Packing and machine-loading lines have to pick up bulky cartons, trays and housings that hang off-centre from the gripper. Small assembly robots lack the torque to turn such loads quickly. Six-axis robots cost more and take more floor than the job deserves. We need a four-axis SCARA robot arm with a high payload, standing on its own pedestal, for about 600 customers' cells a year.

It works indoors, in two shifts, on a steel riser or at a table's edge. The load must stay up if the power fails. The riser has four M12 threads on a 200 × 200 mm square. Grippers clamp on a Ø25 h7 shaft end at least 25 mm long. They need two 4 mm and two 6 mm air lines and a 15-pin D-sub socket on the arm. The controller stands apart.

We are a robot builder with a machining and assembly shop. Special tooling for the whole arm must stay within €80,000, and two fitters assemble each arm with hand tools and a small hoist.

| Target | Limit |
|---|---|
| Payload and reach | 20 kg at 800 mm |
| Load inertia about the tool axis | 0.9 kg m², quarter turn within 0.5 s |
| Sweep round the base at full reach | at least 240° |
| Nearest working point, straight ahead | 260 mm from the base axis or less |
| Vertical stroke | at least 380 mm |
| Top speed, level at full reach / vertical | at least 8.5 / 1.0 m/s |
| Repeatability in the plane | ±0.03 mm |
| Headroom above the riser | 1,150 mm |
| Footprint on the riser | 300 × 260 mm |
| Mass | 60 kg |
| Motors | 230 V, 2,900 W in total |
| Protection | IP20 |
| Works cost without controller | €6,500 |

# The design

**What the load does to the arm**

The level axes carry no weight, so their motors only accelerate. Their bearings carry the tilting moment. At 800 mm the payload gives 20 × 9.81 × 0.8 = 157 N m. With the arm's own weight I estimate 310 N m at the shoulder. Lifting at 1 g adds 21.8 × 9.81 × 0.8 = 171 N m, about 480 N m in all. At the tool, 0.9 kg m² rules the torque.

**Decisions**

1. **Arm lengths: 350 mm inner, 450 mm outer.** With the elbow folded 150°, the tool comes in to 229 mm. A 300/500 split would reach only 283 mm and miss the 260 mm target. Equal arms fold closer, but hang the heavy elbow end 50 mm further from the shoulder.

2. **Strain wave reducers on shoulder, elbow and roll.** A planetary gearbox with 1 arcminute of play moves the tool 0.23 mm at 800 mm, far beyond ±0.03 mm.
   - Shoulder: a hollow size 32 unit, 80:1, with a 1 kW motor. Its bearing allows 580 N m against 480. I estimate 25 kg m² at full stretch, the motor's own share included, so the 304 N m peak reaches 360°/s in about 0.52 s.
   - Elbow: a cup-type size 32 unit, 50:1, with a 750 W motor standing on it. A motor in the pedestal would lighten the arm, but would put a long, springy belt between motor and elbow. The 216 N m peak turns the payload's 20 × 0.45² + 0.9 = 5.0 kg m² and the outer arm's own inertia.

3. **One shaft for lift and roll.** A Ø25 ball screw spline, 723 mm long and bored 15, passes through the nose. A turning screw nut lifts it and a spline nut turns it. A separate screw beside a rail would need a carriage and a wider nose. The 25 mm lead needs 2,400 rpm at the nut for 1 m/s; a 10 mm lead would need 6,000.
   - Lift: 2.39 N m × 52/34 × 2π/0.025 m × 0.85 = 780 N. A 1 g lift needs 428 N.
   - Roll: 50 N m peak on 0.9 kg m² gives 56 rad/s², a quarter turn in 0.34 s for the load alone.

4. **The roll belt runs before the reducer.** There it pulls 50/30/0.0286 = 58 N before losses. Behind the reducer the same pulley would load it with 1,750 N, and its stretch would let the load swing. The hollow size 25 unit, 30:1, surrounds the shaft. A steel hub joins its output to the spline nut with screws and pilots, so this joint adds no play.

5. **Two brakes hold the load.** If only the screw nut is held, the weight can still turn the shaft and screw it down, with 214 N × 0.025/2π = 0.85 N m. The lift and roll motors therefore both have spring brakes. Shoulder and elbow need none.

6. **Pedestal and inner arm are aluminium extrusions.** Both keep one section from end to end. The column milled from solid would start as a 32 kg block; a casting needs cores and draft. Two dies leave most of the tooling money for the castings and the cover.
   - Column: 301 mm long, 5 mm walls, 10 mm at the rear where gooseneck and connector plate are tapped in. Screw and dowel ports are part of the section.
   - Inner arm: 506 × 161 × 90 mm, with 12 mm decks between two webs. The webs stand beside the reducer flanges and keep the decks from dishing.

7. **The outer frame is an A356 sand casting.** It joins bosses, ribs and belt space in one piece. Both reducer seats are cut from below in one setting, which keeps the shaft parallel to the elbow axis. Stacked plates would add up their errors.

8. **Cables go over the arm.** The bundle is about 33 mm across, and the coaxial shoulder motor blocks that unit's 36 mm bore. A cast gooseneck brings the bundle over the shoulder, and a conduit carries it to the elbow. Both fittings swivel on the joint axes, so the span stays 350 mm. The twist is (132 + 150)°/1.15 m = 245° a metre, for cables rated 360. The gooseneck limits the shoulder to ±132°.

9. **The cover is moulded in PC-ABS.** Bosses, flutes, neck and window come in one shot. A thermoformed hood would need them trimmed and glued on at each of 600 arms.

10. **Hard stops.** M10 screw heads meet rubber-backed steel tabs at 133.4° on the shoulder, and the frame's keel at 153° on the elbow. Collars and bumpers end the lift 3 mm beyond each end of its controlled travel.

**How the pieces are made**

- Extruded, sawn, milled: column, inner arm.
- Sand cast, milled: frame, gooseneck, belt housing.
- Milled 6061: foot, top plate.
- Turned: adapters, nut support, nut cap, driven pulleys (aluminium); drive hub, shoulder coupling, seal sleeve (C45); collars, thread bush (stainless).
- Laser cut: lids, end plates, panels, cable tray, motor plates, stop tabs, clamp rings, washers, rubber buffers and bumpers. The gland bracket is also bent, and the gooseneck's cover rolled.
- Moulded: cover, rubber harness grommets.
- Etched and soldered: interface board.
- Bought: motors, reducers, shaft with nuts, HTD 5M belts and motor pulleys, conduit, connectors.

**Putting it together**

1. Press dowels into the column; screw it to the foot.
2. Hang the shoulder reducer, adapter and motor under the top plate; fit the plate.
3. Bolt on the inner arm through its lid opening.
4. Build the outer arm on the bench: elbow drive and roll unit from below, roll motor and belt, then the shaft with its screw nut, then lift motor and belt. From its working place each motor plate can slide 12 mm toward the shaft to take its belt, and 3 mm away from it to tighten the belt.
5. Bolt the outer arm on from inside the inner arm; close lids and end plates.
6. Fit gooseneck, harness, cover, conduit and user panel, then collars and connector plate.
7. With both lids off again, set the shoulder and elbow encoders with a 6 mm pin through the inner arm at each joint's zero.

The encoder battery comes out on its own lid, with every plug in place.

**Verdict on each target**

- 20 kg at 800 mm: to be load-tested. A 1 g lift with the arm not swinging puts 480 of 580 N m on the shoulder bearing. A load hung off-centre adds to that: 0.9 kg m² allows √(0.9/20) = 0.21 m, so 20 × 2 × 9.81 × 0.21 = 82 N m. The 18 N m left rest on my estimate of 310, so the links must be weighed before such loads are lifted at 1 g. With the shaft down, 1.5 g sideways puts about 170 of 258 N m on the roll bearing if the load's centre is at the shaft's tip; each 100 mm below that adds 29 N m. The elbow bearing sees about 235 N m; its rating is to be confirmed with the supplier.
- Quarter turn: met, 0.34 s for the load alone; 0.5 s would allow 2.0 kg m² with the drive's own inertia.
- Sweep: met, 264° ≥ 240°; the shoulder's crushable stops may take up to 24° of that.
- Nearest point straight ahead: met, 229 ≤ 260 mm.
- Stroke: met, 420 ≥ 380 mm.
- Speed: vertical met, 1.11 ≥ 1.0 m/s. Level, the drives give 6.28 × 0.8 + 10.05 × 0.45 = 9.55 m/s, to be tested with a light tool. With 20 kg it is missed: the load pulls outward with 20 × (6.28² × 0.35 + 16.3² × 0.45) = 2,670 N, 147 mm below the roll bearing. That is about 390 N m, and still about 300 at 8.5 m/s, against 258 allowed. The controller therefore slows loaded moves until the roll bearing carries no more than its 258 N m. Unless the buyer needs 8.5 m/s only with a light tool, the nose must be widened before release from 128 mm to take the 147 mm flange of a size 32 unit with the shoulder's 580 N m bearing; the spline nut and elbow bearing must be checked for the same pull, and the shoulder bearing for the added weight. Even that unit carries 20 kg at 8.5 m/s only with the shaft up and the load's centre at most 147 × (580/300 − 1) = 137 mm below the tip, so the controller will still slow deeper loads.
- Repeatability: to be tested.
- Headroom: met, 1,039 ≤ 1,150 mm with the shaft on its upper bumper.
- Footprint: met, 260 × 230 mm on the riser, within 300 × 260; higher up, the gooseneck overhangs the foot's rear by about 75 mm.
- Mass: to be weighed. My sum of the links is about 52 kg, inside the limit.
- Motors: met, 1,000 + 750 + 750 + 400 = 2,900 W at 230 V.
- IP20: met; the widest open gap, round the shaft, is 9.5 mm, too narrow for the standard's 12.5 mm ball.
- Riser (four 15 mm holes on 200 × 200 mm), tool seat (29 mm long for at least 25), air lines (two 4 mm, two 6 mm) and 15-pin socket: met.
- Load held without power: to be tested; both brakes close when their current fails.
- Works cost and tooling: not costed; quotes must be set against €6,500 and €80,000 before release. The extrusions, laser-cut sheets and catalogue drives serve them.
- Two-shift life: not shown; the lives of reducers, screw, belts and cables have to be worked out from the customers' duty cycle.
- Two fitters with hand tools and a small hoist: to be tried on the first arm.

**Weak spots**

- The lift motor's 2,340 N peak would overload the shoulder bearing at full reach. Only the controller keeps the lift to 1 g there. That stays open: the lift amplifier's 15 A peak limit must come down to what such a lift draws, and the supplier must confirm the bearing for the thrust that remains.
- Fully down, the shaft stands 465 mm out of its nut and bends at least 2.8 mm under 20 kg at 1.5 g, so moves must be gentler there; the repeatability test has to show by how much.
- Shoulder and elbow stops hold the drives' peak torque, not an impact at full speed. This can't stay, as a control fault could throw the arm past them at someone: before release the shoulder needs stop blocks that crush, for at least ½ × 25 × 6.28² = 493 J plus 304 N m × 0.29 rad = 88 J from a motor that pushes on from 120° to the gooseneck at 136.8°, crash-tested with 20 kg and leaving 240° of sweep. The 16 mm between the arms has no room to absorb the elbow's ½ × 5.0 × 10.05² = 253 J plus the outer arm's share; past its stop the elbow still can't reach beyond the 800 mm circle, so the manual, still to be written, must demand a guard outside that circle, with gripper and load counted in. The model still has the 128 mm nose with its size 25 roll unit, and lacks the shoulder's crushable stop blocks.
- A folded outer arm can meet the gooseneck when the shoulder is far round; the controller bars that zone. No hard stop backs it there, so this limit must be made safety-rated before release.
- The shaft's tip reaches 107 mm below the foot, so a flat floor won't do.

design.py (build123d, millimetres) builds the pieces and their assembly, and ends with product, the parts list, where each made piece names the folder of its shop programs. Its other words: bodies: what moves as one, the first standing still; joins: how the copies of a body hold; joints: a tree, each at 0 in the pose drawn; after: joints that move first; stops: copies that meet at the end of a range; loops: pins that close a linkage; couples: gears, screws, belts and cables; cables: drawn only; order: each copy with the way it comes from, and how far; show: about six seconds of the product at work; stands: false if it is held, hung or bolted down; mounted: what a wall, door or bench holds; yearly: how many are made in a year; spec: the ratings, loads, sizes and flows of such a product; drives: what moves each axis; tools: tool points with their payload; unit: two parts of one bought reducer or screw. Part 1 of 4:

FILE: design.py
"""Four-axis SCARA robot, 20 kg at 800 mm, high-inertia version.

J1 and J2 are strain wave units driven straight by servo motors. Two belts in the outer arm turn the
screw nut (J3) and a hollow strain wave unit round the quill (J4), whose output carries the spline nut.
"""
import math
from collections import namedtuple
from functools import cache

from build123d import *


# ---------------------------------------------------------------- axes and levels
INNER_REACH, OUTER_REACH, STROKE, OVERRUN = 350, 450, 420, 3  # the controller ends the stroke this far short of each bumper
J1_LIMIT, J2_LIMIT, J4_LIMIT = 132, 150, 360
J1_POSE, J2_POSE = -95, 95  # from straight ahead, which is -x
BASE_TOP, INNER_Z, OUTER_Z = 340, 344, 450
PLAY = 0.04  # comes off the shaft of a pilot or slip fit
PRESS_FIT, RUBBER_FIT = 0.08, 0.3  # interference of a bush, and of a rubber rim
LEAD_IN = 0.5
PITCH = {3: 0.5, 4: 0.7, 5: 0.8, 6: 1, 8: 1.25, 10: 1.5}
CLEAR = {3: 3.4, 4: 4.5, 5: 5.5, 6: 6.6, 8: 9}
CAP_HEAD = {3: (5.5, 2.5), 4: (7, 3), 5: (8.5, 4), 6: (10, 5), 8: (13, 6), 10: (16, 8)}  # ISO 4762: head, key
BUTTON_HEAD = {3: (5.7, 1.65, 2), 4: (7.6, 2.2, 2.5), 6: (10.5, 3.3, 4)}  # ISO 7380: head, height, key
DOWEL_D, DOWEL_L, DOWEL_DEPTH = 6, 20, 11
DIAMOND_SHANK, DIAMOND_HEAD, DIAMOND_LAND, DIAMOND_ANGLE, DIAMOND_FIT = 10, 12.5, 1.5, 30, 0.02  # clocks the J2 output; shut in between it and the clamp ring
SAFETY_WASHER, SAFETY_T = {4: (4.3, 7), 5: (5.3, 9), 6: (6.4, 10)}, {4: 0.5, 5: 0.6, 6: 1}  # lock washers under screws with a short grip: bore and across; pressed flat
ZERO_PIN = 58  # along and across from J1 and J2: a 6 mm pin through the inner arm holds each at zero while its encoder is set
SHEET, PANEL_T = 2, 3  # lids; panels, which are tapped M3
DRAFT, CAST_STOCK = 2, 2.5  # sand castings: in pockets, and on faces that are machined
OUTER_DRAFT = 1.2


def circle_of(diameter, count, start=0):
    angles = [math.radians(start + 360 * k / count) for k in range(count)]
    return [(diameter / 2 * math.cos(a), diameter / 2 * math.sin(a)) for a in angles]


def both_sides(*points):
    return [(x, side * y) for x, y in points for side in (1, -1)]


def corners(x, y, middle=0):
    return both_sides((middle + x, y), (middle - x, y))


def shifted(points, x):
    return [(u + x, v) for u, v in points]


# ---------------------------------------------------------------- pedestal
FOOT_FRONT, FOOT_REAR, FOOT_HALF, FOOT_T, FOOT_CORNER = -120, 140, 115, 19, 10
FOOT_BOLTS, FOOT_BOLT_D = corners(100, 100), 15
FOOT_DOWELS = both_sides((-100, 75))
FOOT_POCKET, FOOT_POCKET_X, FOOT_POCKET_R, FOOT_POCKET_DEPTH = (172, 120), 26, 15, 12
COLUMN_FRONT, COLUMN_REAR, COLUMN_HALF = -98, 137, 85
COLUMN_FACE_HALF, COLUMN_SIDE_FROM, COLUMN_CORNER_R = 42, -58, 70
COLUMN_CREASE_R, COLUMN_EDGE_R = 10, 4
COLUMN_WALL, COLUMN_REAR_WALL = 5, 10
PORTS = both_sides((-71, 62), (45, 74), (125, 74))  # M8 screw ports
PORT_R, PORT_THREAD, PORT_SINK_D, PORT_SINK = 9, 20, 14, 9
PORT_DOWELS, DOWEL_PORT_R, DOWEL_CORE = both_sides((-45, 76)), 7, 5.5
DOWEL_SLOT = 8  # foot and top plate take one dowel in a hole, and the other in a slot that points at it
TOP_T = 20
TOP_POCKET, TOP_POCKET_X, TOP_POCKET_R, TOP_POCKET_DEPTH = (38, 116), 103, 10, 12
COLUMN_L = BASE_TOP - TOP_T - FOOT_T
MARK_W, MARK_H, TOP_MARKS = 2, 3, [(0, -COLUMN_HALF), (COLUMN_FRONT, 0)]  # zero marks
TAB_X, TAB_POCKET, TAB_W, TAB_H, TAB_T, TAB_PITCH = 89, 40, 37, 19, 3, 25
BUFFER_T = 3  # rubber behind the tab
TAB_DEPTH = TAB_T + BUFFER_T
SERVICE_Z, SERVICE_WINDOW, SERVICE_R = 130, (110, 164), 12
CONNECTOR_PLATE = (140, 190)
PLATE_SCREWS = [(u, v) for u in (-61, 61) for v in (-87, 0, 87)]
POWER_AT, SIGNAL_AT, BASE_DSUB_AT, EARTH_AT = (-27, -48), (27, -48), (30, -12), (0, -72)
BASE_AIR = {4: [(-12, 14), (12, 14)], 6: [(-36, 14), (36, 14)]}
BOARD_AT, BOARD, BOARD_T, BOARD_HOLES = (0, 54), (80, 46), 1.6, corners(35, 18)
BOARD_PLUGS, BOARD_PLUG_H = {"supply": (18, -16), "arm": (18, 16), "brakes": (18, 0), "cell": (-10, -16), "backup": (-24, -16)}, 7
STANDOFF_D, STANDOFF_L = 4.2, 10
VENT, BASE_VENTS = (34, 4), [((u, v), turn) for side in (1, -1) for u, v, turn in ((side * 44, 54, 90), (side * 51, 54, 90), (side * 28, -77, 0))]
CELL_AT, CELL_D, CELL_L, CELL_SCREWS, CELL_HOLDER = (-24, -12), 14.3, 50.3, [(-15, 0), (15, 0)], (57, 16.7)
CELL_PIP = (5.1, 1.2)
CELL_WINDOW, CELL_LID, CELL_LID_SCREWS = (59, 18.5), (64, 33), both_sides((0, 13))  # the cell is changed with every plug in place

# ---------------------------------------------------------------- gooseneck, from the J1 axis and the pedestal's top
NECK_FRONT, NECK_REAR, NECK_HALF, NECK_WALL = 138, 208, 19.5, 4.5
NECK_KNEE, NECK_KNEE_R = 143, 42
NECK_CHIN = [(10, 202), (-16, 208), (-31, 229)]
NECK_SHOULDER, NECK_SHOULDER_R, NECK_SLOPE = 185, 62, 28.5
NECK_TOP, NECK_HEEL, NECK_HEEL_WALL = 273, -92, 16
FLARE_FROM, FLARE_TO, FLARE_HALF = 203, 256, 28.5
CAP_FRONT, CAP_REAR, CAP_HALF, CAP_UNDER, CAP_T, CAP_CORNER_R = -34, 63, 31, (259, 252), 16, 5
BUSH_D, BUSH_L, BUSH_PASS = 54, 12, 50.5
ROOT_HALF, ROOT_REAR = 24.5, 204
NECK_FLANGE_HALF, NECK_FLANGE_T, NECK_FLANGE_TOP = 45, 10, -22
NECK_SCREWS, NECK_SPOT_D, NECK_PRINT = [(y, z) for y in (-35, 35) for z in (-33, -81)], 12, 12
DUCT_Z, DUCT_H = -53, 44  # cable way from the column
BRIDGE_Z, BRIDGE_H, BRIDGE_T = 120, 14, 15  # carries the cover's middle screw
STRIP_T, STRIP_FROM, STRIP_SCREW_AT, STRIP_SCREW_HALF, HEEL_SCREW_HALF = 1.5, 3, 10, 24, 11

# ---------------------------------------------------------------- conduit
GLAND_THREAD, GLAND_PITCH, GLAND_THREAD_L, GLAND_BORE = 50, 1.5, 15, 40
GLAND_HEX, GLAND_HEX_H, GLAND_NECK_D, GLAND_NECK_TOP, GLAND_D, GLAND_H = 56, 14, 53, 28, 56, 50
CUFF, CUFF_GROOVES, CUFF_GROOVE = 14, (43.5, 47), (1.2, 0.6)
LINER_BORE, LINER_COLLAR = 38, (46, 2)
CONDUIT_D, CONDUIT_ROOT, CONDUIT_BORE, CONDUIT_RIB = 58, 51, 47, 4.5
ARCH_R, ARCH_TURN = 184, 135  # a tighter arc ends the arch at the elbow
GLAND_NUT, GLAND_WASHER = (60, 5), (65, 4)  # at the elbow: across and high

# ---------------------------------------------------------------- harness
# Two slit grommets grip it, in the column's wall and in the elbow's fitting. Over the 1.15 m between them the cables lie loose side by side in a
# braided sleeve. They are laid straight with J1 and J2 at zero, so each twists by 245 degrees a metre at most; they are robot cables rated for 360.
GROMMET_D, GROMMET_T, GROMMET_PASS, GROMMET_Z, GROMMET_SQUEEZE, GROMMET_SLIT = 42, 8, 37, 3, 0.35, 0.2
POWER_D, BRAKED_D, SIGNAL_D, USER_D, WIRE_D = 7, 9, 5, 6, 3
LANES = {  # each cable's diameter, and its radius and angle in the bundle at the elbow; the bundle is oval, as the gooseneck is narrow
    "J2 power": (POWER_D, 0, 90), "J3 power": (BRAKED_D, 9.3, 90), "J4 power": (BRAKED_D, 9.3, -90),
    "J2 encoder": (SIGNAL_D, 12, 140), "J3 encoder": (SIGNAL_D, 12, 40), "J4 encoder": (SIGNAL_D, 12, -40), "user lines": (USER_D, 12, -140),
    "air 1": (6, 7.8, 0), "air 2": (6, 7.8, 180), "air 3": (4, 14.5, 169.5), "air 4": (4, 14.5, -169.5),
    "button": (WIRE_D, 14.5, 17), "lamp": (WIRE_D, 14.5, 0), "earth": (WIRE_D, 14.5, -17),
}

# ---------------------------------------------------------------- inner arm
ARM_END, ARM_HALF, ARM_CROWN, ARM_H, ARM_EDGE_R = 78, 78, 2.5, 90, 2
ARM_ROOM, ARM_DECK, FLANK_DECK, ARM_WALL, ARM_INNER_R = 92, 12, 6, 4, 3  # two webs stand beside the reducers' flanges, so that the decks don't dish
ARM_SKIM = 0.5  # comes off the extrusion's underside, which is then the datum of both seats
END_SCREWS, END_THREAD, END_PORT_R = corners(71.5, 38), 12, 5.5
ARM_RECESS, ACCESS_D = 2, 86
CAP_PASS, CLAMP_D, CLAMP_T, SHOULDER_CLAMP_T = 30, 84, 5, 3  # way to the J2 shaft's end screw; the rings under the output screws
LID, LID_R, LID_SCREWS = (152, 142), 6, corners(70, 65)
# The hard stops are the heads of M10 screws. They hold the drives' peak torque; from speed it is the controller that brakes the arm.
J1_STOP = [(128, 0)]  # under the arm: it meets a tab at 133.4 degrees, 3.4 before the arm would meet the gooseneck
J2_STOPS = both_sides((223, 22))  # they meet the frame's keel at 153 degrees

# ---------------------------------------------------------------- hollow strain wave units of J1 and J4, to the catalogue; from the flange's seat, output up
# Their crossed roller bearings allow 580 and 258 N m of tilting moment. With 20 kg at full reach J1 bears 310 N m at rest, and the controller
# keeps the lift to 1 g there (480 N m); with the quill down it keeps the tool to 1.5 g sideways (170 N m on J4).
Unit = namedtuple("Unit", "size flange_d flange_t pcd screw body depth out_z out_d out_pcd length bore shaft in_d in_pcd in_screw")
J1_UNIT = Unit(32, 147, 11, 132, 5, 115, 32.5, 25, 97, 72, 65.5, 36, 44, 54, 45, 4)
J4_UNIT = Unit(25, 115, 9, 102, 4, 90, 27.5, 21, 76, 57, 55.5, 29, 35, 42, 35.5, 3)
INPUT_PROUD, INPUT_THREAD, SPIGOT_SEAT, SPIGOT_H = 1, 4.5, 2, 1.5
BELL_H, BELL_D, BELL_FLANGE_T, BELL_FLOOR, BELL_KEY_HOLE = 72.5, 122, 6, 10, 6  # carries the J1 motor under its unit
COUPLING_D, COUPLING_FROM, COUPLING_FLANGE_D, COUPLING_FLANGE_T, COUPLING_RIM = 36, 8, 58, 6, 2  # from the motor's flange
COUPLING_SLIT, COUPLING_CUT, COUPLING_SCREW_AT = 3, (20, 1.5), (-13.75, 5, 14)

# ---------------------------------------------------------------- cup-type strain wave unit 32 of J2, ordered with its input bored 19; from its output face
OUT_D, OUT_PCD, OUT_THREAD, OUT_BORE = 90, 62, 16, 26
OUT_SCREWS, OUT_DOWEL, OUT_DOWEL_DEPTH = circle_of(OUT_PCD, 8, 22.5), [(OUT_PCD / 2, 0)], 13
CASE_D, CASE_FACE, CASE_SEAT, CASE_BODY, CASE_END = 147, -5, -18, 115, -52
CASE_SCREWS, CASE_SINK = circle_of(132, 12, 15), 6.5
RACE_R, RACE_Z, ROLLER, OUT_END = 48, -19.5, 5, -28
SPLINE_D, SPLINE_W, TEETH_D = 110, 14, 81.3
SPLINE_END = CASE_END - SPLINE_W
ADAPTER_D, ADAPTER_T, ADAPTER_RIM, ADAPTER_SINK, ADAPTER_SINK_D = 114, 22, 3, 6, 9.5
ADAPTER_SCREWS, ADAPTER_THREAD = circle_of(100, 8, 22.5), 12
ORING_BORE, ORING_CORD, ORING_SEAT = 86, 2, 1.5
GREASE_D, GREASE_DEPTH, SEAL_D, SEAL_W, SEAL_FLOOR, SEAL_PASS = 80, 8, 40, 7, 15.5, 28
SLEEVE_D, SLEEVE_L, HUB_PROUD = 25, 12, 6
WASHER_D, WASHER_T = {6: 24, 5: 20}, {6: 6, 5: 5}  # end washers by their screw; so thick that it stretches, and keeps its preload
J1_RATIO, J2_RATIO, J4_RATIO = 80, 50, 30

# ---------------------------------------------------------------- servo motors, from the flange
Frame = namedtuple("Frame", "size pilot pcd screw flange shaft shaft_l key key_l")
Servo = namedtuple("Servo", "frame stator brake")
FRAME_80, FRAME_60 = Frame(80, 70, 90, 6, 8, 19, 35, 6, 14), Frame(60, 50, 70, 5, 6, 14, 30, 5, 12)
J1_MOTOR, J2_MOTOR = Servo(FRAME_80, 100, 0), Servo(FRAME_80, 82, 0)
J3_MOTOR, J4_MOTOR = Servo(FRAME_80, 82, 26), Servo(FRAME_60, 74, 28)
ENCODER_L, PILOT_H, SHOULDER_H = 22, 3, 4
POWER_SOCKET, ENCODER_SOCKET = 12, 9  # neither plug goes on the other's socket
SOCKET_H, PLUG_WALL, PLUG_H, PLUG_NOSE = 5, 3, 13, 18

# ---------------------------------------------------------------- outer arm, from the J2 axis and the frame's underside
REAR_R, NOSE_R, FLANK_R = 88.5, 64, 2200
FRAME_H, FRAME_LEAN, RIM_EDGE_R = 77, 2.5, 2
RIM_IN, DECK_Z, FLOOR_Z, BAY_IN = 10, 33, 7, 14
ELBOW_RING_R, NOSE_RING_R, RIB, RIBS_X, BAY_FROM, BAY_TO = 75, 64, 6, (218, 290), 40, 408
KEEL_FROM, KEEL_TO, KEEL_RAMP, KEEL_HALF, KEEL_H = 77, 214, 21, 30, 12
KEEL_FLOOR = 5  # of the pocket over the keel, which reaches past the keel's end
COVER_SCREWS, LUG_R = both_sides((392, 60.5), (-27, 70.5)), 7
PEGS_X, PEG_IN, PEG_FACE, PEG_H, PEG_LEAD = (100, 255, 335), 17.5, 11, 6, 1  # lugs that stand above the rim and locate the cover's flanks
BRACKET_SCREWS = both_sides((-67, 14))
FRAME_VENT, FRAME_VENTS = (60, 6), [(x, 0) for x in (242, 257, 272)]
TOOLING_HOLES = [(97, 0), (195, 0), *both_sides((62, 62), (274, 52))]  # bolt the casting to the mill's fixture
HATCH_D = 48  # under the housing's tail, for a gauge to reach the belts
MOTOR_PLATE_T, SEAT_THREAD, PILLAR_R = 5, 12, 7
SLOT_SLACK, SLOT_TIGHT = 12, 3  # a motor slides toward the quill to take its belt, and away to tighten it
LIFT_PLATE, LIFT_SLOTS, LIFT_PLATE_Z = (86, 130), (24, 56), 82
ROLL_PLATE, ROLL_SLOTS, ROLL_PLATE_Z = (66, 104), (17, 44), 75
TRAY_FROM, TRAY_TO, TRAY_IN, TRAY_T = 228, 345, 12, 1.5  # keeps the user lines off the belts
CLIP_D, CLIP_W, CLIP_T, CLIP_REACH, CLIP_END, CLIP_LEGS = 12, 10, 1.2, 14, 19, 2.6  # nylon P-clip 12

# cover, from the frame's rim
COVER_IN, COVER_WALL, COVER_H, COVER_LEAN = 7.5, 3, 176, 4
LEDGE_Z, LEDGE_KNEE, LEDGE_R, LEDGE_FALL = 143, 177, 1000, 0.3
TIER_IN, TIER_REAR, TIER_NOSE = 10, 9, 3  # the upper tier stands back at the flanks, less at the ends
CREST, ROOF_ANGLE, ROOF_EDGE_R = 115, 17.6, 5
FLUTE_R, FLUTE_SPREAD, FLUTE_EDGE_R = 5.4, 38, 3
TOWER_FOOT_R, TOWER_R, TOWER_STEP, TOWER_TOP_R, TOWER_TOP, TOWER_PASS, TOWER_ROOT_R = 31.5, 29.3, 93, 27.8, 110, 44, 3
GLAND_PASS = GLAND_WASHER[0] + 2
LAMP_AT, BUTTON_AT, PANEL_PLAY = (52, 0), (50, 22), 0.3  # both stand on the bracket, and the button ends flush with the cover
LAMP_D, BUTTON_D = 18, 15
PANEL_X, PANEL, PANEL_WINDOW, PANEL_SCREWS = 260, (140, 72), (112, 54), corners(63, 29)
INSERT_D, INSERT_L, INSERT_BOSS_D, INSERT_BOSS_H = 5, 6, 11, 7  # heat-set M4
LIMITER_D, LIMITER_FLANGE_D, LIMITER_FLANGE_T = 6, 8, 0.8  # brass sleeves take the cover screws' preload off the plastic
PANEL_AIR, PANEL_DSUB, PANEL_EARTH = {4: both_sides((44, 16)), 6: both_sides((14, 15))}, (-26, 0), (29, 0)
AIR_THREAD, AIR_HEX, AIR_L = {4: 12, 6: 14}, {4: 14, 6: 17}, 16  # bulkhead unions by their tube
DSUB_PITCH, DSUB_SHELL, DSUB_CUT, DSUB_L = 33.3, (27.5, 10.7), (29.2, 11.8), 10  # DA-15, IEC 60807-3: rear shell and cut-out
MAIN_THREAD, MAIN_HEX, MAIN_L = 32, 36, 20
MAIN_PLUG_THREAD, MAIN_PLUG_GRIP, MAIN_PLUG_D, MAIN_PLUG_L = 24, 6, 26, 16  # the harness's plugs pass the gooseneck
BRACKET_T, BRACKET_W, BRACKET_TOP, BRACKET_LEG, BRACKET_TOE = 5, 52, COVER_H - GLAND_WASHER[1], -48, -75
BRACKET_HEAD_W, BRACKET_HEAD = 66, (-42, -34, 66)  # where the head begins to widen, is wide, and ends

# belt housing, from the quill's axis and the frame's underside; it is a cover, and carries no bearing
HOUSING_R, TAIL_R, TAIL_X, HOUSING_WALL, LIP_DRAFT, LIP_H = 45, 35.5, -110, 4.5, 12, 7
TIER_1, TIER_2, TIER_STEP, RAMP, RAMP_R = -24.5, -39, 3, (-51, -103), 40
BOSS_STEPS = [(33, -42), (30, -54)]
EARS, EAR_R, EAR_H, EAR_SEAT, EAR_BOSS_R = both_sides((0, J4_UNIT.pcd / 2)), 6.5, 8, -4, 4.8
POST, POST_R, POST_SEAT, HOUSING_SINK_D = [(-74, 0)], 6.5, -22, 8
NUT_PASS, HOUSING_FLOOR = 46, -34.5

# J4 drive: the unit hangs in the frame with its output face level with the underside
ROLL_SEAT = J4_UNIT.out_z
HUB_D, HUB_H, HUB_RIM, HUB_BORE, HUB_SEAT, HUB_SINK_D, HUB_THREAD = 70, 21, 2, 36.6, 7, 7.5, 10

# ball screw spline 25 x 25
QUILL_D, QUILL_BORE, QUILL_L, QUILL_LEAD, QUILL_TIP = 25, 15, 723, 25, -137
QUILL_UNDER, TRACKS, TRACK_W, TRACK_DEPTH = 0.02, 4, 2, 0.6  # ground to h7; the spline's tracks run out at the tool end
TRACK_CLEAR = 0.2  # the spline nut's balls bear on the tracks' flanks, and clear their floors
HELIX_FROM, HELIX_TURNS = 40, 27
TOOL_SEAT, TOOL_FLAT = 29, (8, 20, 1)  # 25 h7 with a flat for the tool's clamp: from, to, depth
CIRCLIP_GROOVE, CIRCLIP_T, CIRCLIP_EDGE, CIRCLIP_WIDTH, CIRCLIP_LUG, CIRCLIP_GAP = (23.9, 1.3), 1.2, 2.2, 3, 4.4, 4.2  # DIN 471 25 x 1.2
SPLINE_NUT_D, SPLINE_NUT_L = 42, 71
SPLINE_FLANGE_D, SPLINE_FLANGE_T, SPLINE_SINK, SPLINE_SCREWS = 65, 9, 5.2, circle_of(52, 4, 45)
NUT_D, NUT_Z, NUT_TOP, NUT_SCREWS = 47, 74, 139, circle_of(38, 6)
RING_D, RING_L, RING_FLANGE_D, RING_FLANGE_T, RING_SCREWS = 66, 26, 86, 7, circle_of(75, 6, 30)
SUPPORT_D, SUPPORT_H, SUPPORT_FOOT_D, SUPPORT_FOOT, SUPPORT_ROOF = 102, 68, 108, 6, 49.5
SUPPORT_OPEN, SUPPORT_GAP, SUPPORT_PCD, SUPPORT_ANGLES, SCALLOP_PCD, SCALLOP_D = -8, 64, 100, (45, 105), 110, 18
NUT_CAP_D, NUT_CAP_BORE, NUT_CAP_FLANGE_D, NUT_CAP_T, NUT_CAP_H, NUT_CAP_LIP, QUILL_PASS = 52, 48, 90, 4, 36, 2, 27
COLLAR_D, COLLAR_H, TOP_COLLAR_H, COLLAR_SLIT, COLLAR_SCREW_X, COLLAR_SEAT = 40, 10, 13, 1.5, 16, 4
CIRCLIP_ROOM, COLLAR_HOLE, COLLAR_HOLES = 33.5, (3, 3), both_sides((-8, 14))
BUMPER_D, BUMPER_BORE, BUMPER_T, TOP_BUMPER_T = 34, 24.3, 3, 6

# HTD 5M belts
BELT_PITCH, BELT_BACK, BELT_LAND, GROOVE_W, GROOVE_DEPTH, TIP_R = 5, 1.17, 0.57, 3.2, 2.16, 0.48
Belt = namedtuple("Belt", "teeth width driven driver z")
LIFT_BELT, ROLL_BELT = Belt(155, 15, 52, 34, 72.5), Belt(178, 9, 36, 32, 56)
PULLEY_MARGIN, PULLEY_FLANGE, PULLEY_RIM, PULLEY_HUB_WALL, PULLEY_PAST = 1, 1, 2.5, 7, 1
NUT_PULLEY_POCKET, INPUT_PULLEY_POCKET = (52, 4), (43, 3)  # for the screws' heads


def pitch_radius(teeth):
    return teeth * BELT_PITCH / (2 * math.pi)


def centres(belt):
    """The distance between the pulleys at which this belt is taut."""
    free = BELT_PITCH * (belt.teeth - (belt.driven + belt.driver) / 2) / 4
    return free + math.sqrt(free**2 - (pitch_radius(belt.driven) - pitch_radius(belt.driver)) ** 2 / 2)


LIFT_X, ROLL_X = OUTER_REACH - centres(LIFT_BELT), OUTER_REACH - centres(ROLL_BELT)
LIFT_PILLARS, ROLL_PILLARS = [corners(*slots, x + (SLOT_SLACK - SLOT_TIGHT) / 2) for slots, x in ((LIFT_SLOTS, LIFT_X), (ROLL_SLOTS, ROLL_X))]
J1_SEAT = INNER_Z + SPIGOT_H - J1_UNIT.out_z
ROOF_FALL, NECK_FALL = math.tan(math.radians(ROOF_ANGLE)), math.tan(math.radians(NECK_SLOPE))
NECK_CREST = NECK_REAR - (NECK_TOP - NECK_SHOULDER) / NECK_FALL
UP, DOWN = (Align.CENTER, Align.CENTER, Align.MIN), (Align.CENTER, Align.CENTER, Align.MAX)


# ---------------------------------------------------------------- features that recur
def on(points, z=0):
    """Places on a face that looks up."""
    return [Pos(x, y, z) for x, y in points]


def under(points, z=0):
    """Places on a face that looks down."""
    return [Pos(x, y, z) * Rot(180, 0, 0) for x, y in points]


def facing(way, points):
    return [Plane(point, z_dir=way).location for point in points]


def within(place, places):
    return [place * p for p in places]


def each(places, local):
    return [place * p for place in places for p in local]


def drill(places, d, depth):
    with Locations(*places):
        Cylinder(d / 2, depth, align=DOWN, mode=Mode.SUBTRACT)


def core_depth(size, thread):
    return thread + math.ceil(3 * PITCH[size])


def tap(places, size, thread):
    """Blind tapped holes."""
    drill(places, size, thread)
    drill(places, size - PITCH[size], core_depth(size, thread))


def counterbore(places, size, through, sink_d, sink):
    drill(places, CLEAR[size], through)
    drill(places, sink_d, sink)


def seat(places, d, depth):
    """A bore with a lead-in."""
    drill(places, d, depth)
    with Locations(*places):
        Cone(d / 2, d / 2 + LEAD_IN, LEAD_IN, align=DOWN, mode=Mode.SUBTRACT)


def section(points, breaks=(), size=LEAD_IN):
    """A closed outline in the XZ plane, with the corners numbered in breaks chamfered."""
    with BuildSketch(Plane.XZ) as outline:
        with BuildLine():
            Polyline(*broken(points, breaks, size), close=True)
        make_face()
    return outline.sketch


def broken(points, breaks, size=LEAD_IN):
    out = []
    for k, p in enumerate(points):
        beside = (points[k - 1], points[(k + 1) % len(points)])
        out += [tuple(a + (b - a) * size / math.dist(p, q) for a, b in zip(p, q)) for q in beside] if k in breaks else [p]
    return out


def ring(bore, d, low, high):
    return [(bore / 2, low), (d / 2, low), (d / 2, high), (bore / 2, high)]


def turned(points, breaks=(), size=LEAD_IN):
    with BuildPart() as piece:
        revolve(section(points, breaks, size), Axis.Z)
    return piece.part


def hexagon(across, z=0, turn=0):
    with BuildSketch(Plane.XY.offset(z)) as outline:
        RegularPolygon(across / 2, 6, major_radius=False, rotation=turn)
    return outline.sketch


def nearest(shapes, *points):
    return [shapes.sort_by_distance(p)[0] for p in points]


def lifted(sketch, z):
    return Pos(0, 0, z) * sketch


def flange_screws(unit):
    return circle_of(unit.pcd, 12)


def output_screws(unit):
    return circle_of(unit.out_pcd, 12)


def input_screws(unit):
    return circle_of(unit.in_pcd, 6)


def input_end(unit):
    return unit.out_z + INPUT_PROUD - unit.length


def spigot_d(unit):
    """The bore in the output's face that centres what it carries."""
    return unit.shaft + 5


# ---------------------------------------------------------------- pedestal
def foot_pocket():
    with BuildSketch(Plane.XY.offset(FOOT_T)) as outline:
        with Locations((FOOT_POCKET_X, 0)):
            RectangleRounded(*FOOT_POCKET, FOOT_POCKET_R)
    return outline.sketch


def dowel_slot(z, grow=0):
    with BuildSketch(Plane.XY.offset(z)) as outline:
        with Locations(PORT_DOWELS[1]):
            SlotOverall(DOWEL_SLOT + 2 * grow, DOWEL_D + PLAY + 2 * grow, rotation=90)
    return outline.sketch


def slot_seat(z, inward):
    """The dowel's slot, with a lead-in."""
    extrude(dowel_slot(z), inward * DOWEL_DEPTH, mode=Mode.SUBTRACT)
    extrude(dowel_slot(z, LEAD_IN), inward * LEAD_IN, taper=45, mode=Mode.SUBTRACT)


def make_foot():
    with BuildPart() as foot:
        with BuildSketch() as plate:
            with Locations(((FOOT_FRONT + FOOT_REAR) / 2, 0)):
                Rectangle(FOOT_REAR - FOOT_FRONT, 2 * FOOT_HALF)
            chamfer(plate.vertices(), FOOT_CORNER)
        extrude(amount=FOOT_T)
        extrude(foot_pocket(), -FOOT_POCKET_DEPTH, mode=Mode.SUBTRACT)
        drill(on(FOOT_BOLTS, FOOT_T), FOOT_BOLT_D, FOOT_T)
        seat(on(FOOT_DOWELS, FOOT_T), DOWEL_D, FOOT_T)
        seat(on(PORT_DOWELS[:1], FOOT_T), DOWEL_D, DOWEL_DEPTH)
        slot_seat(FOOT_T, -1)
        counterbore(under(PORTS), 8, FOOT_T, PORT_SINK_D, PORT_SINK)
    return foot.part


def column_outline(wall=0, rear_wall=0):
    with BuildSketch() as outline:
        with BuildLine():
            Polyline((COLUMN_SIDE_FROM, COLUMN_HALF), (COLUMN_REAR - rear_wall + wall, COLUMN_HALF), (COLUMN_REAR - rear_wall + wall, 0))
            RadiusArc((COLUMN_FRONT, COLUMN_FACE_HALF), (COLUMN_SIDE_FROM, COLUMN_HALF), COLUMN_CORNER_R)
            Line((COLUMN_FRONT, 0), (COLUMN_FRONT, COLUMN_FACE_HALF))
            mirror(about=Plane.XZ)
        make_face()
        fillet([v for v in outline.vertices() if v.X < 0 and abs(v.Y) > 1], COLUMN_CREASE_R)
        if wall:
            offset(amount=-wall)
        else:
            fillet([v for v in outline.vertices() if v.X > 0 and abs(v.Y) > 1], COLUMN_EDGE_R)
    return outline.sketch


def column_section():
    """The extrusion, with its screw and dowel ports."""
    with BuildSketch() as room:
        add(column_outline(COLUMN_WALL, COLUMN_REAR_WALL))
        plain = [v.center() for v in room.vertices()]
        with Locations(*PORTS):
            Circle(PORT_R, mode=Mode.SUBTRACT)
        with Locations(*PORT_DOWELS):
            Circle(DOWEL_PORT_R, mode=Mode.SUBTRACT)
        roots = [v for v in room.vertices() if min((v.center() - p).length for p in plain) > 0.1 and len([e for e in room.edges() if e.distance_to(v) < 0.01]) == 2]
        fillet(roots, 3)
    with BuildSketch() as profile:
        add(column_outline())
        add(room.sketch, mode=Mode.SUBTRACT)
        with Locations(*PORTS):
            Circle((8 - PITCH[8]) / 2, mode=Mode.SUBTRACT)
        with Locations(*PORT_DOWELS):
            Circle(DOWEL_CORE / 2, mode=Mode.SUBTRACT)
    return profile.sketch


def rear_face(z):
    """The column's rear face: across it and up it, from this height."""
    return Plane((COLUMN_REAR, 0, z), x_dir=(0, 1, 0), z_dir=(1, 0, 0))


SERVICE_FACE, NECK_FACE = rear_face(SERVICE_Z - FOOT_T), rear_face(BASE_TOP - FOOT_T)
GROMMET_SEAT = NECK_FACE.location * Pos(0, DUCT_Z)


def service_window():
    with BuildSketch(SERVICE_FACE) as outline:
        RectangleRounded(*SERVICE_WINDOW, SERVICE_R)
    return outline.sketch


def make_column():
    with BuildPart() as column:
        extrude(column_section(), COLUMN_L, dir=(0, 0, 1))
        drill(on(PORTS, COLUMN_L) + under(PORTS), 8, PORT_THREAD)
        seat(on(PORT_DOWELS, COLUMN_L) + under(PORT_DOWELS), DOWEL_D, DOWEL_DEPTH)
        extrude(service_window(), -COLUMN_REAR_WALL, mode=Mode.SUBTRACT)
        seat([GROMMET_SEAT], GROMMET_D, GROMMET_T)
        drill([GROMMET_SEAT], GROMMET_PASS, COLUMN_REAR_WALL)
        drill(within(SERVICE_FACE.location, on(PLATE_SCREWS)), 4, COLUMN_REAR_WALL)
        drill(within(NECK_FACE.location, on(NECK_SCREWS)), 6, COLUMN_REAR_WALL)
    return column.part


TAB_FACES = [Plane((TAB_X, side * (COLUMN_HALF - TAB_DEPTH), TOP_T / 2), x_dir=(1, 0, 0), z_dir=(0, side, 0)) for side in (-1, 1)]
TAB_SCREWS, TAB_THREAD = [(-TAB_PITCH / 2, 0), (TAB_PITCH / 2, 0)], 12
TOP_SEAT, TOP_PIN = J1_SEAT + J1_UNIT.flange_t - (BASE_TOP - TOP_T), [(-ZERO_PIN, -ZERO_PIN)]
SHOULDER_FLANGE_ROOM = J1_UNIT.flange_d + 1


def top_pocket():
    with BuildSketch() as outline:
        with Locations((TOP_POCKET_X, 0)):
            RectangleRounded(*TOP_POCKET, TOP_POCKET_R)
    return outline.sketch


def make_top_plate():
    """The J1 reducer's flange is screwed up against it."""
    with BuildPart() as plate:
        extrude(column_outline(), TOP_T, dir=(0, 0, 1))
        extrude(top_pocket(), TOP_POCKET_DEPTH, mode=Mode.SUBTRACT)
        drill(under([(0, 0)]), SHOULDER_FLANGE_ROOM, TOP_SEAT)
        seat(under([(0, 0)], TOP_SEAT), J1_UNIT.body, TOP_T - TOP_SEAT)
        drill(under(flange_screws(J1_UNIT), TOP_SEAT), J1_UNIT.screw, TOP_T - TOP_SEAT)
        counterbore(on(PORTS, TOP_T), 8, TOP_T, PORT_SINK_D, PORT_SINK)
        seat(under(PORT_DOWELS[:1]) + on(TOP_PIN, TOP_T), DOWEL_D, DOWEL_DEPTH)
        slot_seat(0, 1)
        with BuildSketch(*TAB_FACES):
            Rectangle(TAB_POCKET, TOP_T)
        extrude(amount=TAB_DEPTH, mode=Mode.SUBTRACT)
        tap(each([face.location for face in TAB_FACES], on(TAB_SCREWS)), 4, TAB_THREAD)
        drill(on(TOP_MARKS, TOP_T), MARK_W, MARK_H)
    return plate.part


def tab_plate(thickness):
    with BuildPart() as tab:
        with BuildSketch():
            RectangleRounded(TAB_W, TAB_H, 1)
        extrude(amount=thickness)
        drill(on(TAB_SCREWS, thickness), CLEAR[4], thickness)
    return tab.part


def make_tab():
    """The steel face of a J1 stop."""
    return tab_plate(TAB_T)


def make_buffer():
    return tab_plate(BUFFER_T)


def d_shape(width, height):
    """The outline of a D-sub."""
    with BuildSketch() as outline:
        Trapezoid(width, height, 80)
        fillet(outline.vertices(), height / 4)
    return outline.sketch


def dsub_screws(at):
    return shifted([(-DSUB_PITCH / 2, at[1]), (DSUB_PITCH / 2, at[1])], at[0])


def moved(points, at):
    return [(u + at[0], v + at[1]) for u, v in points]


def user_cutouts(air, dsub):
    """Holes for four bulkhead unions and a DA-15 socket in a panel."""
    for tube, points in air.items():
        drill(on(points, PANEL_T), AIR_THREAD[tube] + PANEL_PLAY, PANEL_T)
    extrude(Pos(*dsub) * d_shape(*DSUB_CUT), PANEL_T, mode=Mode.SUBTRACT)
    drill(on(dsub_screws(dsub), PANEL_T), 3, PANEL_T)


def make_connector_plate():
    with BuildPart() as plate:
        with BuildSketch():
            RectangleRounded(*CONNECTOR_PLATE, LID_R)
            with Locations(*[Location(at, turn) for at, turn in BASE_VENTS]):
                SlotOverall(*VENT, mode=Mode.SUBTRACT)
            with Locations(CELL_AT):
                RectangleRounded(*CELL_WINDOW, 1, mode=Mode.SUBTRACT)
        extrude(amount=PANEL_T)
        drill(on([*PLATE_SCREWS, EARTH_AT], PANEL_T), CLEAR[4], PANEL_T)
        drill(on([POWER_AT, SIGNAL_AT], PANEL_T), MAIN_THREAD + PANEL_PLAY, PANEL_T)
        drill(on(moved(BOARD_HOLES, BOARD_AT), PANEL_T), STANDOFF_D, PANEL_T)
        drill(on(moved(CELL_LID_SCREWS, CELL_AT), PANEL_T), 3, PANEL_T)
        user_cutouts(BASE_AIR, BASE_DSUB_AT)
    return plate.part


def make_cell_lid():
    """Carries the cell's holder on its inner face."""
    with BuildPart() as lid:
        with BuildSketch():
            RectangleRounded(*CELL_LID, LID_R)
        extrude(amount=PANEL_T)
        drill(on(CELL_LID_SCREWS, PANEL_T), CLEAR[3], PANEL_T)
        drill(on(CELL_SCREWS, PANEL_T), 3, PANEL_T)
    return lid.part


def lane(name):
    """A cable's place in the bundle."""
    return Vector(LANES[name][1], 0).rotate(Axis.Z, LANES[name][2])


def make_harness_grommet():
    """Each cable goes in sideways through a slit, which the seat squeezes shut; the air tubes have no plugs, and are threaded."""
    with BuildPart() as grommet:
        with BuildSketch():
            Circle(GROMMET_D / 2 + GROMMET_SQUEEZE)
            for name, (d, _, angle) in LANES.items():
                with Locations(Location(lane(name), angle)):
                    Circle((d - RUBBER_FIT) / 2, mode=Mode.SUBTRACT)
                    if not name.startswith("air"):
                        Rectangle(GROMMET_D, GROMMET_SLIT, align=(Align.MIN, Align.CENTER), mode=Mode.SUBTRACT)
        extrude(amount=GROMMET_T)
    return grommet.part


def make_interface_board():
    """Brake release, lamp and encoder battery circuits."""
    with BuildPart() as board:
        with BuildSketch():
            Rectangle(*BOARD)
        extrude(amount=BOARD_T)
        drill(on(BOARD_HOLES, BOARD_T), 3.2, BOARD_T)
    return board.part


# ---------------------------------------------------------------- gooseneck
def neck_back(x):
    """The height of the gooseneck's sloping back."""
    return NECK_SHOULDER + (NECK_REAR - x) * NECK_FALL


def neck_profile():
    """The side outline, with the core's print along its back."""
    knee, shoulder, front, top = (NECK_FRONT, NECK_KNEE), (NECK_REAR + NECK_PRINT, NECK_SHOULDER + NECK_PRINT / 2), NECK_CHIN[-1][0], NECK_TOP + CAST_STOCK
    with BuildSketch(Plane.XZ) as side:
        with BuildLine():
            Polyline((NECK_FRONT, NECK_HEEL), knee, *NECK_CHIN, (front, top), (NECK_CREST + 2 * NECK_PRINT, top), shoulder, (shoulder[0], NECK_HEEL), close=True)
        make_face()
        fillet(nearest(side.vertices(), knee), NECK_KNEE_R)
        fillet(nearest(side.vertices(), *NECK_CHIN), 12)
    return side.sketch


def neck_flare(wall=0):
    """All that lies between the gooseneck's two sides."""
    half = [(NECK_HALF - wall, 2 * NECK_HEEL), (NECK_HALF - wall, FLARE_FROM), (FLARE_HALF - wall, FLARE_TO), (FLARE_HALF - wall, 2 * NECK_TOP)]
    with BuildPart() as room:
        with BuildSketch(Plane.YZ):
            with BuildLine():
                Polyline(*half, *[(-y, z) for y, z in half[::-1]], close=True)
            make_face()
        extrude(amount=2 * NECK_REAR, both=True)
    return room.part


def neck_core():
    """The cable way, which is open at the back, and all that lies behind the back."""
    beyond, far = 3, NECK_REAR + 2 * NECK_PRINT
    floor, roof, mouth = NECK_HEEL + NECK_HEEL_WALL, NECK_TOP - CAP_T, NECK_CREST + 3 * STRIP_SCREW_AT
    knee, front = (NECK_FRONT + NECK_WALL, NECK_KNEE + NECK_WALL * 0.7), NECK_CHIN[-1][0] + NECK_WALL
    chin = [(x + NECK_WALL * across, z + NECK_WALL * up) for (x, z), (across, up) in zip(NECK_CHIN, ((0.3, 1), (0.6, 0.9), (1, 0.3)))]
    with BuildPart() as way:
        with BuildSketch(Plane.XZ) as side:
            with BuildLine():
                Polyline((knee[0], floor), knee, *chin, (front, roof), (CAP_REAR - 2 * CAP_T, roof), (CAP_REAR - CAP_T / 2, roof - CAP_T),
                         (mouth - NECK_FALL * CAP_T / 2, roof - CAP_T), (mouth + beyond * NECK_FALL, neck_back(mouth) + beyond),
                         (NECK_REAR + beyond, NECK_SHOULDER + beyond), (NECK_REAR + beyond, floor), close=True)
            make_face()
            fillet(nearest(side.vertices(), knee), NECK_KNEE_R + NECK_WALL)
            fillet(nearest(side.vertices(), *chin, (front, roof), (knee[0], floor)), 6)
            with Locations((NECK_REAR - BRIDGE_T / 2, BRIDGE_Z)):
                Rectangle(BRIDGE_T, BRIDGE_H, mode=Mode.SUBTRACT)
        extrude(amount=CAP_HALF, both=True)
        add(neck_flare(NECK_WALL), mode=Mode.INTERSECT)
        with BuildSketch(rear_face(0).offset(-beyond)):
            with Locations((0, DUCT_Z)):
                RectangleRounded(2 * (NECK_HALF - NECK_WALL), DUCT_H, 6)
        extrude(amount=beyond + NECK_FLANGE_T)
        with BuildSketch(Plane.XZ) as behind:
            with BuildLine():
                Polyline((0, neck_back(0)), (NECK_REAR, NECK_SHOULDER), (NECK_REAR, 2 * NECK_HEEL), (far, 2 * NECK_HEEL), (far, neck_back(0)), close=True)
            make_face()
            fillet(nearest(behind.vertices(), (NECK_REAR, NECK_SHOULDER)), NECK_SHOULDER_R)
        extrude(amount=NECK_FLANGE_HALF, both=True)
    return way.part


def neck_pattern():
    """The outside as it is moulded, parted on its middle plane: the stem, and the cap, root and flange that stand out from it."""
    top, front, rear = NECK_TOP + CAST_STOCK, COLUMN_REAR - CAST_STOCK, COLUMN_REAR + NECK_FLANGE_T + CAST_STOCK
    cap = [(CAP_FRONT, CAP_UNDER[0]), (CAP_REAR, CAP_UNDER[1]), (CAP_REAR, top), (CAP_FRONT, top)]
    root = [(NECK_FRONT, NECK_FLANGE_TOP - 3), (ROOT_REAR, NECK_FLANGE_TOP + 5), (ROOT_REAR, 2), (NECK_FRONT, 2)]
    flange = [(front, NECK_HEEL), (rear, NECK_HEEL), (rear, NECK_FLANGE_TOP), (front, NECK_FLANGE_TOP)]
    with BuildPart() as neck:
        extrude(neck_profile(), CAP_HALF, both=True, taper=OUTER_DRAFT)
        add(neck_flare(), mode=Mode.INTERSECT)
        for outline, half in ((cap, CAP_HALF), (root, ROOT_HALF), (flange, NECK_FLANGE_HALF)):
            extrude(section(outline), half, both=True, taper=OUTER_DRAFT)
        chamfer(nearest(neck.edges(), *[(NECK_FRONT + 30, side * ROOT_HALF, 2) for side in (1, -1)]), ROOT_HALF - NECK_HALF - 0.5)
        fillet(nearest(neck.edges(), *[(CAP_FRONT, side * CAP_HALF, NECK_TOP - CAP_T / 2) for side in (1, -1)]), CAP_CORNER_R)
    return neck.part


NECK_SLOPE_FACE = Plane((NECK_CREST, 0, NECK_TOP), x_dir=(1, 0, -NECK_FALL), z_dir=(NECK_FALL, 0, 1))
STRIP_SCREWS = [*within(NECK_SLOPE_FACE.location, on(both_sides((STRIP_SCREW_AT, STRIP_SCREW_HALF)))),
                *facing((1, 0, 0), [(NECK_REAR, 0, BRIDGE_Z), *[(NECK_REAR, side * HEEL_SCREW_HALF, NECK_HEEL + NECK_HEEL_WALL / 2) for side in (1, -1)]])]
STRIP_THREAD, BUSH_PASS_DEPTH = 9, GLAND_THREAD_L + LINER_COLLAR[1] + 1


def make_gooseneck():
    seats = within(rear_face(0).location, on(NECK_SCREWS, NECK_FLANGE_T))
    with BuildPart() as neck:
        add(neck_pattern())
        add(neck_core(), mode=Mode.SUBTRACT)
        split(bisect_by=Plane.XY.offset(NECK_TOP), keep=Keep.BOTTOM)
        with Locations((COLUMN_REAR, 0, 0)):
            Box(2 * CAST_STOCK, 4 * NECK_FLANGE_HALF, -2 * NECK_HEEL, align=(Align.MAX, Align.CENTER, Align.MAX), mode=Mode.SUBTRACT)
        drill([Pos(0, 0, NECK_TOP)], BUSH_PASS, BUSH_PASS_DEPTH)
        seat([Pos(0, 0, NECK_TOP)], BUSH_D, BUSH_L)
        drill([p * Pos(0, 0, CAST_STOCK) for p in seats], NECK_SPOT_D, CAST_STOCK)
        drill(seats, CLEAR[6], NECK_FLANGE_T)
        tap(STRIP_SCREWS, 4, STRIP_THREAD)
    return neck.part


BUSH_SECTION, BUSH_BREAKS = ring(GLAND_THREAD, BUSH_D + PRESS_FIT, -BUSH_L, 0), (1,)


def make_thread_bush():
    with BuildPart() as bush:
        revolve(section(BUSH_SECTION, BUSH_BREAKS), Axis.Z)
    return bush.part


def make_gooseneck_cover():
    """A strip rolled to the gooseneck's back. It is left bare round its screws, which earth it through their lock washers."""
    start = (NECK_SLOPE_FACE.location * Pos(STRIP_FROM, 0, 0)).position
    with BuildPart() as strip:
        with BuildSketch(Plane.XZ):
            with BuildLine():
                FilletPolyline((start.X, start.Z), (NECK_REAR, NECK_SHOULDER), (NECK_REAR, NECK_HEEL), radius=NECK_SHOULDER_R)
                offset(amount=STRIP_T, side=Side.LEFT, kind=Kind.INTERSECTION)
            make_face()
        extrude(amount=CAP_HALF, both=True)
        add(neck_flare(), mode=Mode.INTERSECT)
        drill([p * Pos(0, 0, STRIP_T) for p in STRIP_SCREWS], CLEAR[4], STRIP_T)
    return strip.part


# ---------------------------------------------------------------- inner arm
def arm_outline(skim=0):
    low, high = -ARM_H / 2 - skim, ARM_H / 2
    with BuildSketch() as outline:
        with BuildLine():
            for side, level in ((1, low), (-1, high)):
                ThreePointArc((side * ARM_HALF, low), (side * (ARM_HALF + ARM_CROWN), 0), (side * ARM_HALF, high))
                Line((-ARM_HALF, level), (ARM_HALF, level))
        make_face()
        fillet(outline.vertices(), ARM_EDGE_R)
    return outline.sketch


def arm_section():
    """The extrusion: three chambers, and a screw port in each corner."""
    with BuildSketch() as flanks:
        add(arm_outline())
        offset(amount=-ARM_WALL)
        Rectangle(4 * ARM_HALF, ARM_H - 2 * FLANK_DECK, mode=Mode.INTERSECT)
        Rectangle(ARM_ROOM + 2 * ARM_WALL, ARM_H, mode=Mode.SUBTRACT)
        with Locations(*END_SCREWS):
            Circle(END_PORT_R, mode=Mode.SUBTRACT)
        fillet([v for v in flanks.vertices() if abs(v.Y) > ARM_H / 4], ARM_INNER_R)
    with BuildSketch() as profile:
        add(arm_outline(ARM_SKIM))
        add(flanks.sketch, mode=Mode.SUBTRACT)
        RectangleRounded(ARM_ROOM, ARM_H - 2 * ARM_DECK, ARM_INNER_R, mode=Mode.SUBTRACT)
        with Locations(*END_SCREWS):
            Circle((5 - PITCH[5]) / 2, mode=Mode.SUBTRACT)
    return profile.sketch


ARM_ENDS = [Plane((x, 0, ARM_H / 2), x_dir=(0, way, 0), z_dir=(way, 0, 0)).location for x, way in ((-ARM_END, -1), (INNER_REACH + ARM_END, 1))]
ARM_SEATS = [Rot(180, 0, 0), Pos(INNER_REACH, 0, ARM_H)]  # the faces that take the reducers' outputs

ARM_LIDS = [Pos(0, 0, ARM_H), Pos(INNER_REACH, 0, 0) * Rot(180, 0, 0)]
ARM_PINS, STOPS = [(ZERO_PIN, ZERO_PIN), (INNER_REACH - ZERO_PIN, ZERO_PIN)], under(J1_STOP) + on(J2_STOPS, ARM_H)
PIN_SEATS, PIN_WAYS = under(ARM_PINS[:1]) + on(ARM_PINS[1:], ARM_H), on(ARM_PINS[:1], ARM_H) + under(ARM_PINS[1:])
SHOULDER_ROOM, SHOULDER_SPIGOT, SHOULDER_PASS, LID_THREAD = J1_UNIT.body + 2, spigot_d(J1_UNIT) - PLAY, J1_UNIT.shaft + 2, 13


def make_inner_arm():
    shoulder, elbow = ARM_SEATS
    with BuildPart() as arm:
        extrude(ARM_ENDS[0] * arm_section(), INNER_REACH + 2 * ARM_END, dir=(1, 0, 0))
        split(bisect_by=Plane.XY)
        for end, lid in zip(ARM_ENDS, ARM_LIDS):
            drill(within(end, on(END_SCREWS)), 5, END_THREAD)
            drill([lid], ACCESS_D, ARM_DECK)
            drill(within(lid, on(LID_SCREWS)), 5, LID_THREAD)
        revolve(section(ring(SHOULDER_SPIGOT, SHOULDER_ROOM, 0, SPIGOT_H)), Axis.Z, mode=Mode.SUBTRACT)
        drill([shoulder], SHOULDER_PASS, ARM_DECK)
        drill(within(shoulder, on(output_screws(J1_UNIT))), CLEAR[J1_UNIT.screw], ARM_DECK)
        seat([elbow], OUT_D, ARM_RECESS)
        drill([elbow], CAP_PASS, ARM_DECK)
        drill(within(elbow, on(OUT_SCREWS)), CLEAR[8], ARM_DECK)
        seat(within(elbow, on(OUT_DOWEL, -ARM_RECESS)), DOWEL_D, ARM_DECK - ARM_RECESS)
        drill(STOPS, 10, ARM_DECK)
        seat(PIN_SEATS, DOWEL_D, FLANK_DECK)
        drill(PIN_WAYS, CLEAR[6], FLANK_DECK)
    return arm.part


def clamp_ring(thickness, bore, screws, size):
    """Spreads the output screws' preload over the arm's deck."""
    with BuildPart() as clamp:
        Cylinder(CLAMP_D / 2, thickness, align=UP)
        Hole(bore / 2)
        drill(on(screws, thickness), CLEAR[size], thickness)
    return clamp.part


def make_clamp_ring():
    return clamp_ring(CLAMP_T, CAP_PASS, OUT_SCREWS, 8)


def make_shoulder_clamp_ring():
    return clamp_ring(SHOULDER_CLAMP_T, SHOULDER_PASS, output_screws(J1_UNIT), J1_UNIT.screw)


def make_end_plate():
    with BuildPart() as plate:
        with BuildSketch():
            add(arm_outline())
            with Locations((0, -ARM_H / 2)):
                Rectangle(MARK_W, MARK_H, mode=Mode.SUBTRACT)
        extrude(amount=SHEET)
        drill(on(END_SCREWS, SHEET), CLEAR[5], SHEET)
    return plate.part


def make_lid():
    with BuildPart() as lid:
        with BuildSketch():
            RectangleRounded(*LID, LID_R)
        extrude(amount=SHEET)
        drill(on(LID_SCREWS, SHEET), CLEAR[5], SHEET)
    return lid.part


# ---------------------------------------------------------------- the made parts of the J1 and J2 drives
ORING_R = ORING_BORE / 2 + ORING_CORD
ADAPTER_SECTION = [(ADAPTER_D / 2, -ADAPTER_T), (ADAPTER_D / 2, ADAPTER_RIM), (SPLINE_D / 2, ADAPTER_RIM), (SPLINE_D / 2, 0), (ORING_R, 0), (ORING_R, -ORING_SEAT),
                   (GREASE_D / 2, -ORING_SEAT), (GREASE_D / 2, -GREASE_DEPTH), (SEAL_D / 2, -GREASE_DEPTH), (SEAL_D / 2, -SEAL_FLOOR), (SEAL_PASS / 2, -SEAL_FLOOR),
                   (SEAL_PASS / 2, PILOT_H + 0.5 - ADAPTER_T), (FRAME_80.pilot / 2, PILOT_H + 0.5 - ADAPTER_T), (FRAME_80.pilot / 2, -ADAPTER_T)]
ADAPTER_BREAKS = (0, 1, 2, 8, 13)


def motor_screws(frame):
    return circle_of(frame.pcd, 4, 45)


def make_motor_adapter():
    with BuildPart() as adapter:
        revolve(section(ADAPTER_SECTION, ADAPTER_BREAKS), Axis.Z)
        counterbore(under(ADAPTER_SCREWS, -ADAPTER_T), 5, ADAPTER_T, ADAPTER_SINK_D, ADAPTER_SINK)
        tap(under(motor_screws(FRAME_80), -ADAPTER_T), 6, ADAPTER_THREAD)
    return adapter.part


def make_seal_sleeve():
    """Spaces the wave generator from the motor shaft's shoulder; the lip seal runs on it."""
    with BuildPart() as sleeve:
        revolve(section(ring(FRAME_80.shaft, SLEEVE_D, 0, SLEEVE_L), range(4)), Axis.Z)
    return sleeve.part


def end_washer(screw):
    """Draws a hub against the shoulder of a motor's shaft."""
    with BuildPart() as washer:
        Cylinder(WASHER_D[screw] / 2, WASHER_T[screw], align=UP)
        Hole(CLEAR[screw] / 2)
    return washer.part


def make_end_washer():
    return end_washer(FRAME_80.screw)


def make_roll_end_washer():
    return end_washer(FRAME_60.screw)


BELL_SECTION = [(FRAME_80.pilot / 2, 0), (BELL_D / 2, 0), (BELL_D / 2, BELL_H - BELL_FLANGE_T), (J1_UNIT.flange_d / 2, BELL_H - BELL_FLANGE_T), (J1_UNIT.flange_d / 2, BELL_H),
                (J1_UNIT.body / 2, BELL_H), (J1_UNIT.body / 2, BELL_FLOOR), (FRAME_80.pilot / 2, BELL_FLOOR)]
BELL_BREAKS = (0, 1, 3, 5)
COUPLING_SCREW = facing((0, 1, 0), [COUPLING_SCREW_AT])[0]
BELL_KEY_WAY = COUPLING_SCREW * Pos(0, 0, BELL_D / 2 - COUPLING_SCREW_AT[1])  # for the key that tightens the coupling


def make_shoulder_adapter():
    """Centres the J1 motor on the reducer's body; z = 0 is the motor's flange."""
    with BuildPart() as bell:
        revolve(section(BELL_SECTION, BELL_BREAKS), Axis.Z)
        drill(on(flange_screws(J1_UNIT), BELL_H), CLEAR[J1_UNIT.screw], BELL_FLANGE_T)
        drill(under(motor_screws(FRAME_80)), FRAME_80.screw, BELL_FLOOR)
        drill([BELL_KEY_WAY], BELL_KEY_HOLE, BELL_D / 8)
    return bell.part


COUPLING_FACE = BELL_H + input_end(J1_UNIT)
COUPLING_SEAT, COUPLING_TOP = COUPLING_FACE - COUPLING_FLANGE_T, COUPLING_FACE + COUPLING_RIM
COUPLING_SECTION = [(FRAME_80.shaft / 2, COUPLING_FROM), (COUPLING_D / 2, COUPLING_FROM), (COUPLING_D / 2, COUPLING_SEAT), (COUPLING_FLANGE_D / 2, COUPLING_SEAT),
                    (COUPLING_FLANGE_D / 2, COUPLING_TOP), (J1_UNIT.in_d / 2, COUPLING_TOP), (J1_UNIT.in_d / 2, COUPLING_FACE), (FRAME_80.shaft / 2, COUPLING_FACE)]
COUPLING_BREAKS, CLAMP_SINK_D = (0, 1, 3, 5), 7.5


def clamp_screw_hole(place, grip, through):
    """For the M4 screw across a slit; place is the seat of its head."""
    drill([place * Pos(0, 0, through)], CLAMP_SINK_D, through)
    drill([place], CLEAR[4], grip)
    drill([place], 4, through)


def make_shoulder_coupling():
    """Screwed to the reducer's input. It is keyed to the motor's shaft and clamped wherever that ends, so that no bearing is pushed along."""
    with BuildPart() as coupling:
        revolve(section(COUPLING_SECTION, COUPLING_BREAKS), Axis.Z)
        keyway(FRAME_80)
        Box(COUPLING_D, COUPLING_SLIT, COUPLING_CUT[0], align=(Align.MAX, Align.CENTER, Align.MIN), mode=Mode.SUBTRACT)
        with Locations((0, 0, COUPLING_CUT[0])):
            Box(COUPLING_D, 2 * COUPLING_D, COUPLING_CUT[1], align=(Align.MAX, Align.CENTER, Align.MIN), mode=Mode.SUBTRACT)
        clamp_screw_hole(COUPLING_SCREW, COUPLING_SCREW_AT[1], COUPLING_D)
        drill(on(input_screws(J1_UNIT), COUPLING_FACE), CLEAR[J1_UNIT.in_screw], COUPLING_FLANGE_T)
    return coupling.part


# ---------------------------------------------------------------- outer arm frame
def flank_centre(rear=0, nose=0):
    """The centre of the arc that joins the round rear to the round nose."""
    span, a, b = OUTER_REACH + nose + rear, FLANK_R - REAR_R, FLANK_R - NOSE_R
    along = (a * a - b * b + span * span) / (2 * span)
    return Vector(along - rear, -math.sqrt(a * a - along * along))


def on_flank(x, inset):
    centre = flank_centre()
    return x, round(centre.Y + math.sqrt((FLANK_R - inset) ** 2 - (x - centre.X) ** 2), 1)


PEGS, PEG_TOP = both_sides(*[on_flank(x, PEG_IN) for x in PEGS_X]), FRAME_H + PEG_H
FRAME_EARTHS, TRAY_SCREWS = PEGS[:2], PEGS[2:]
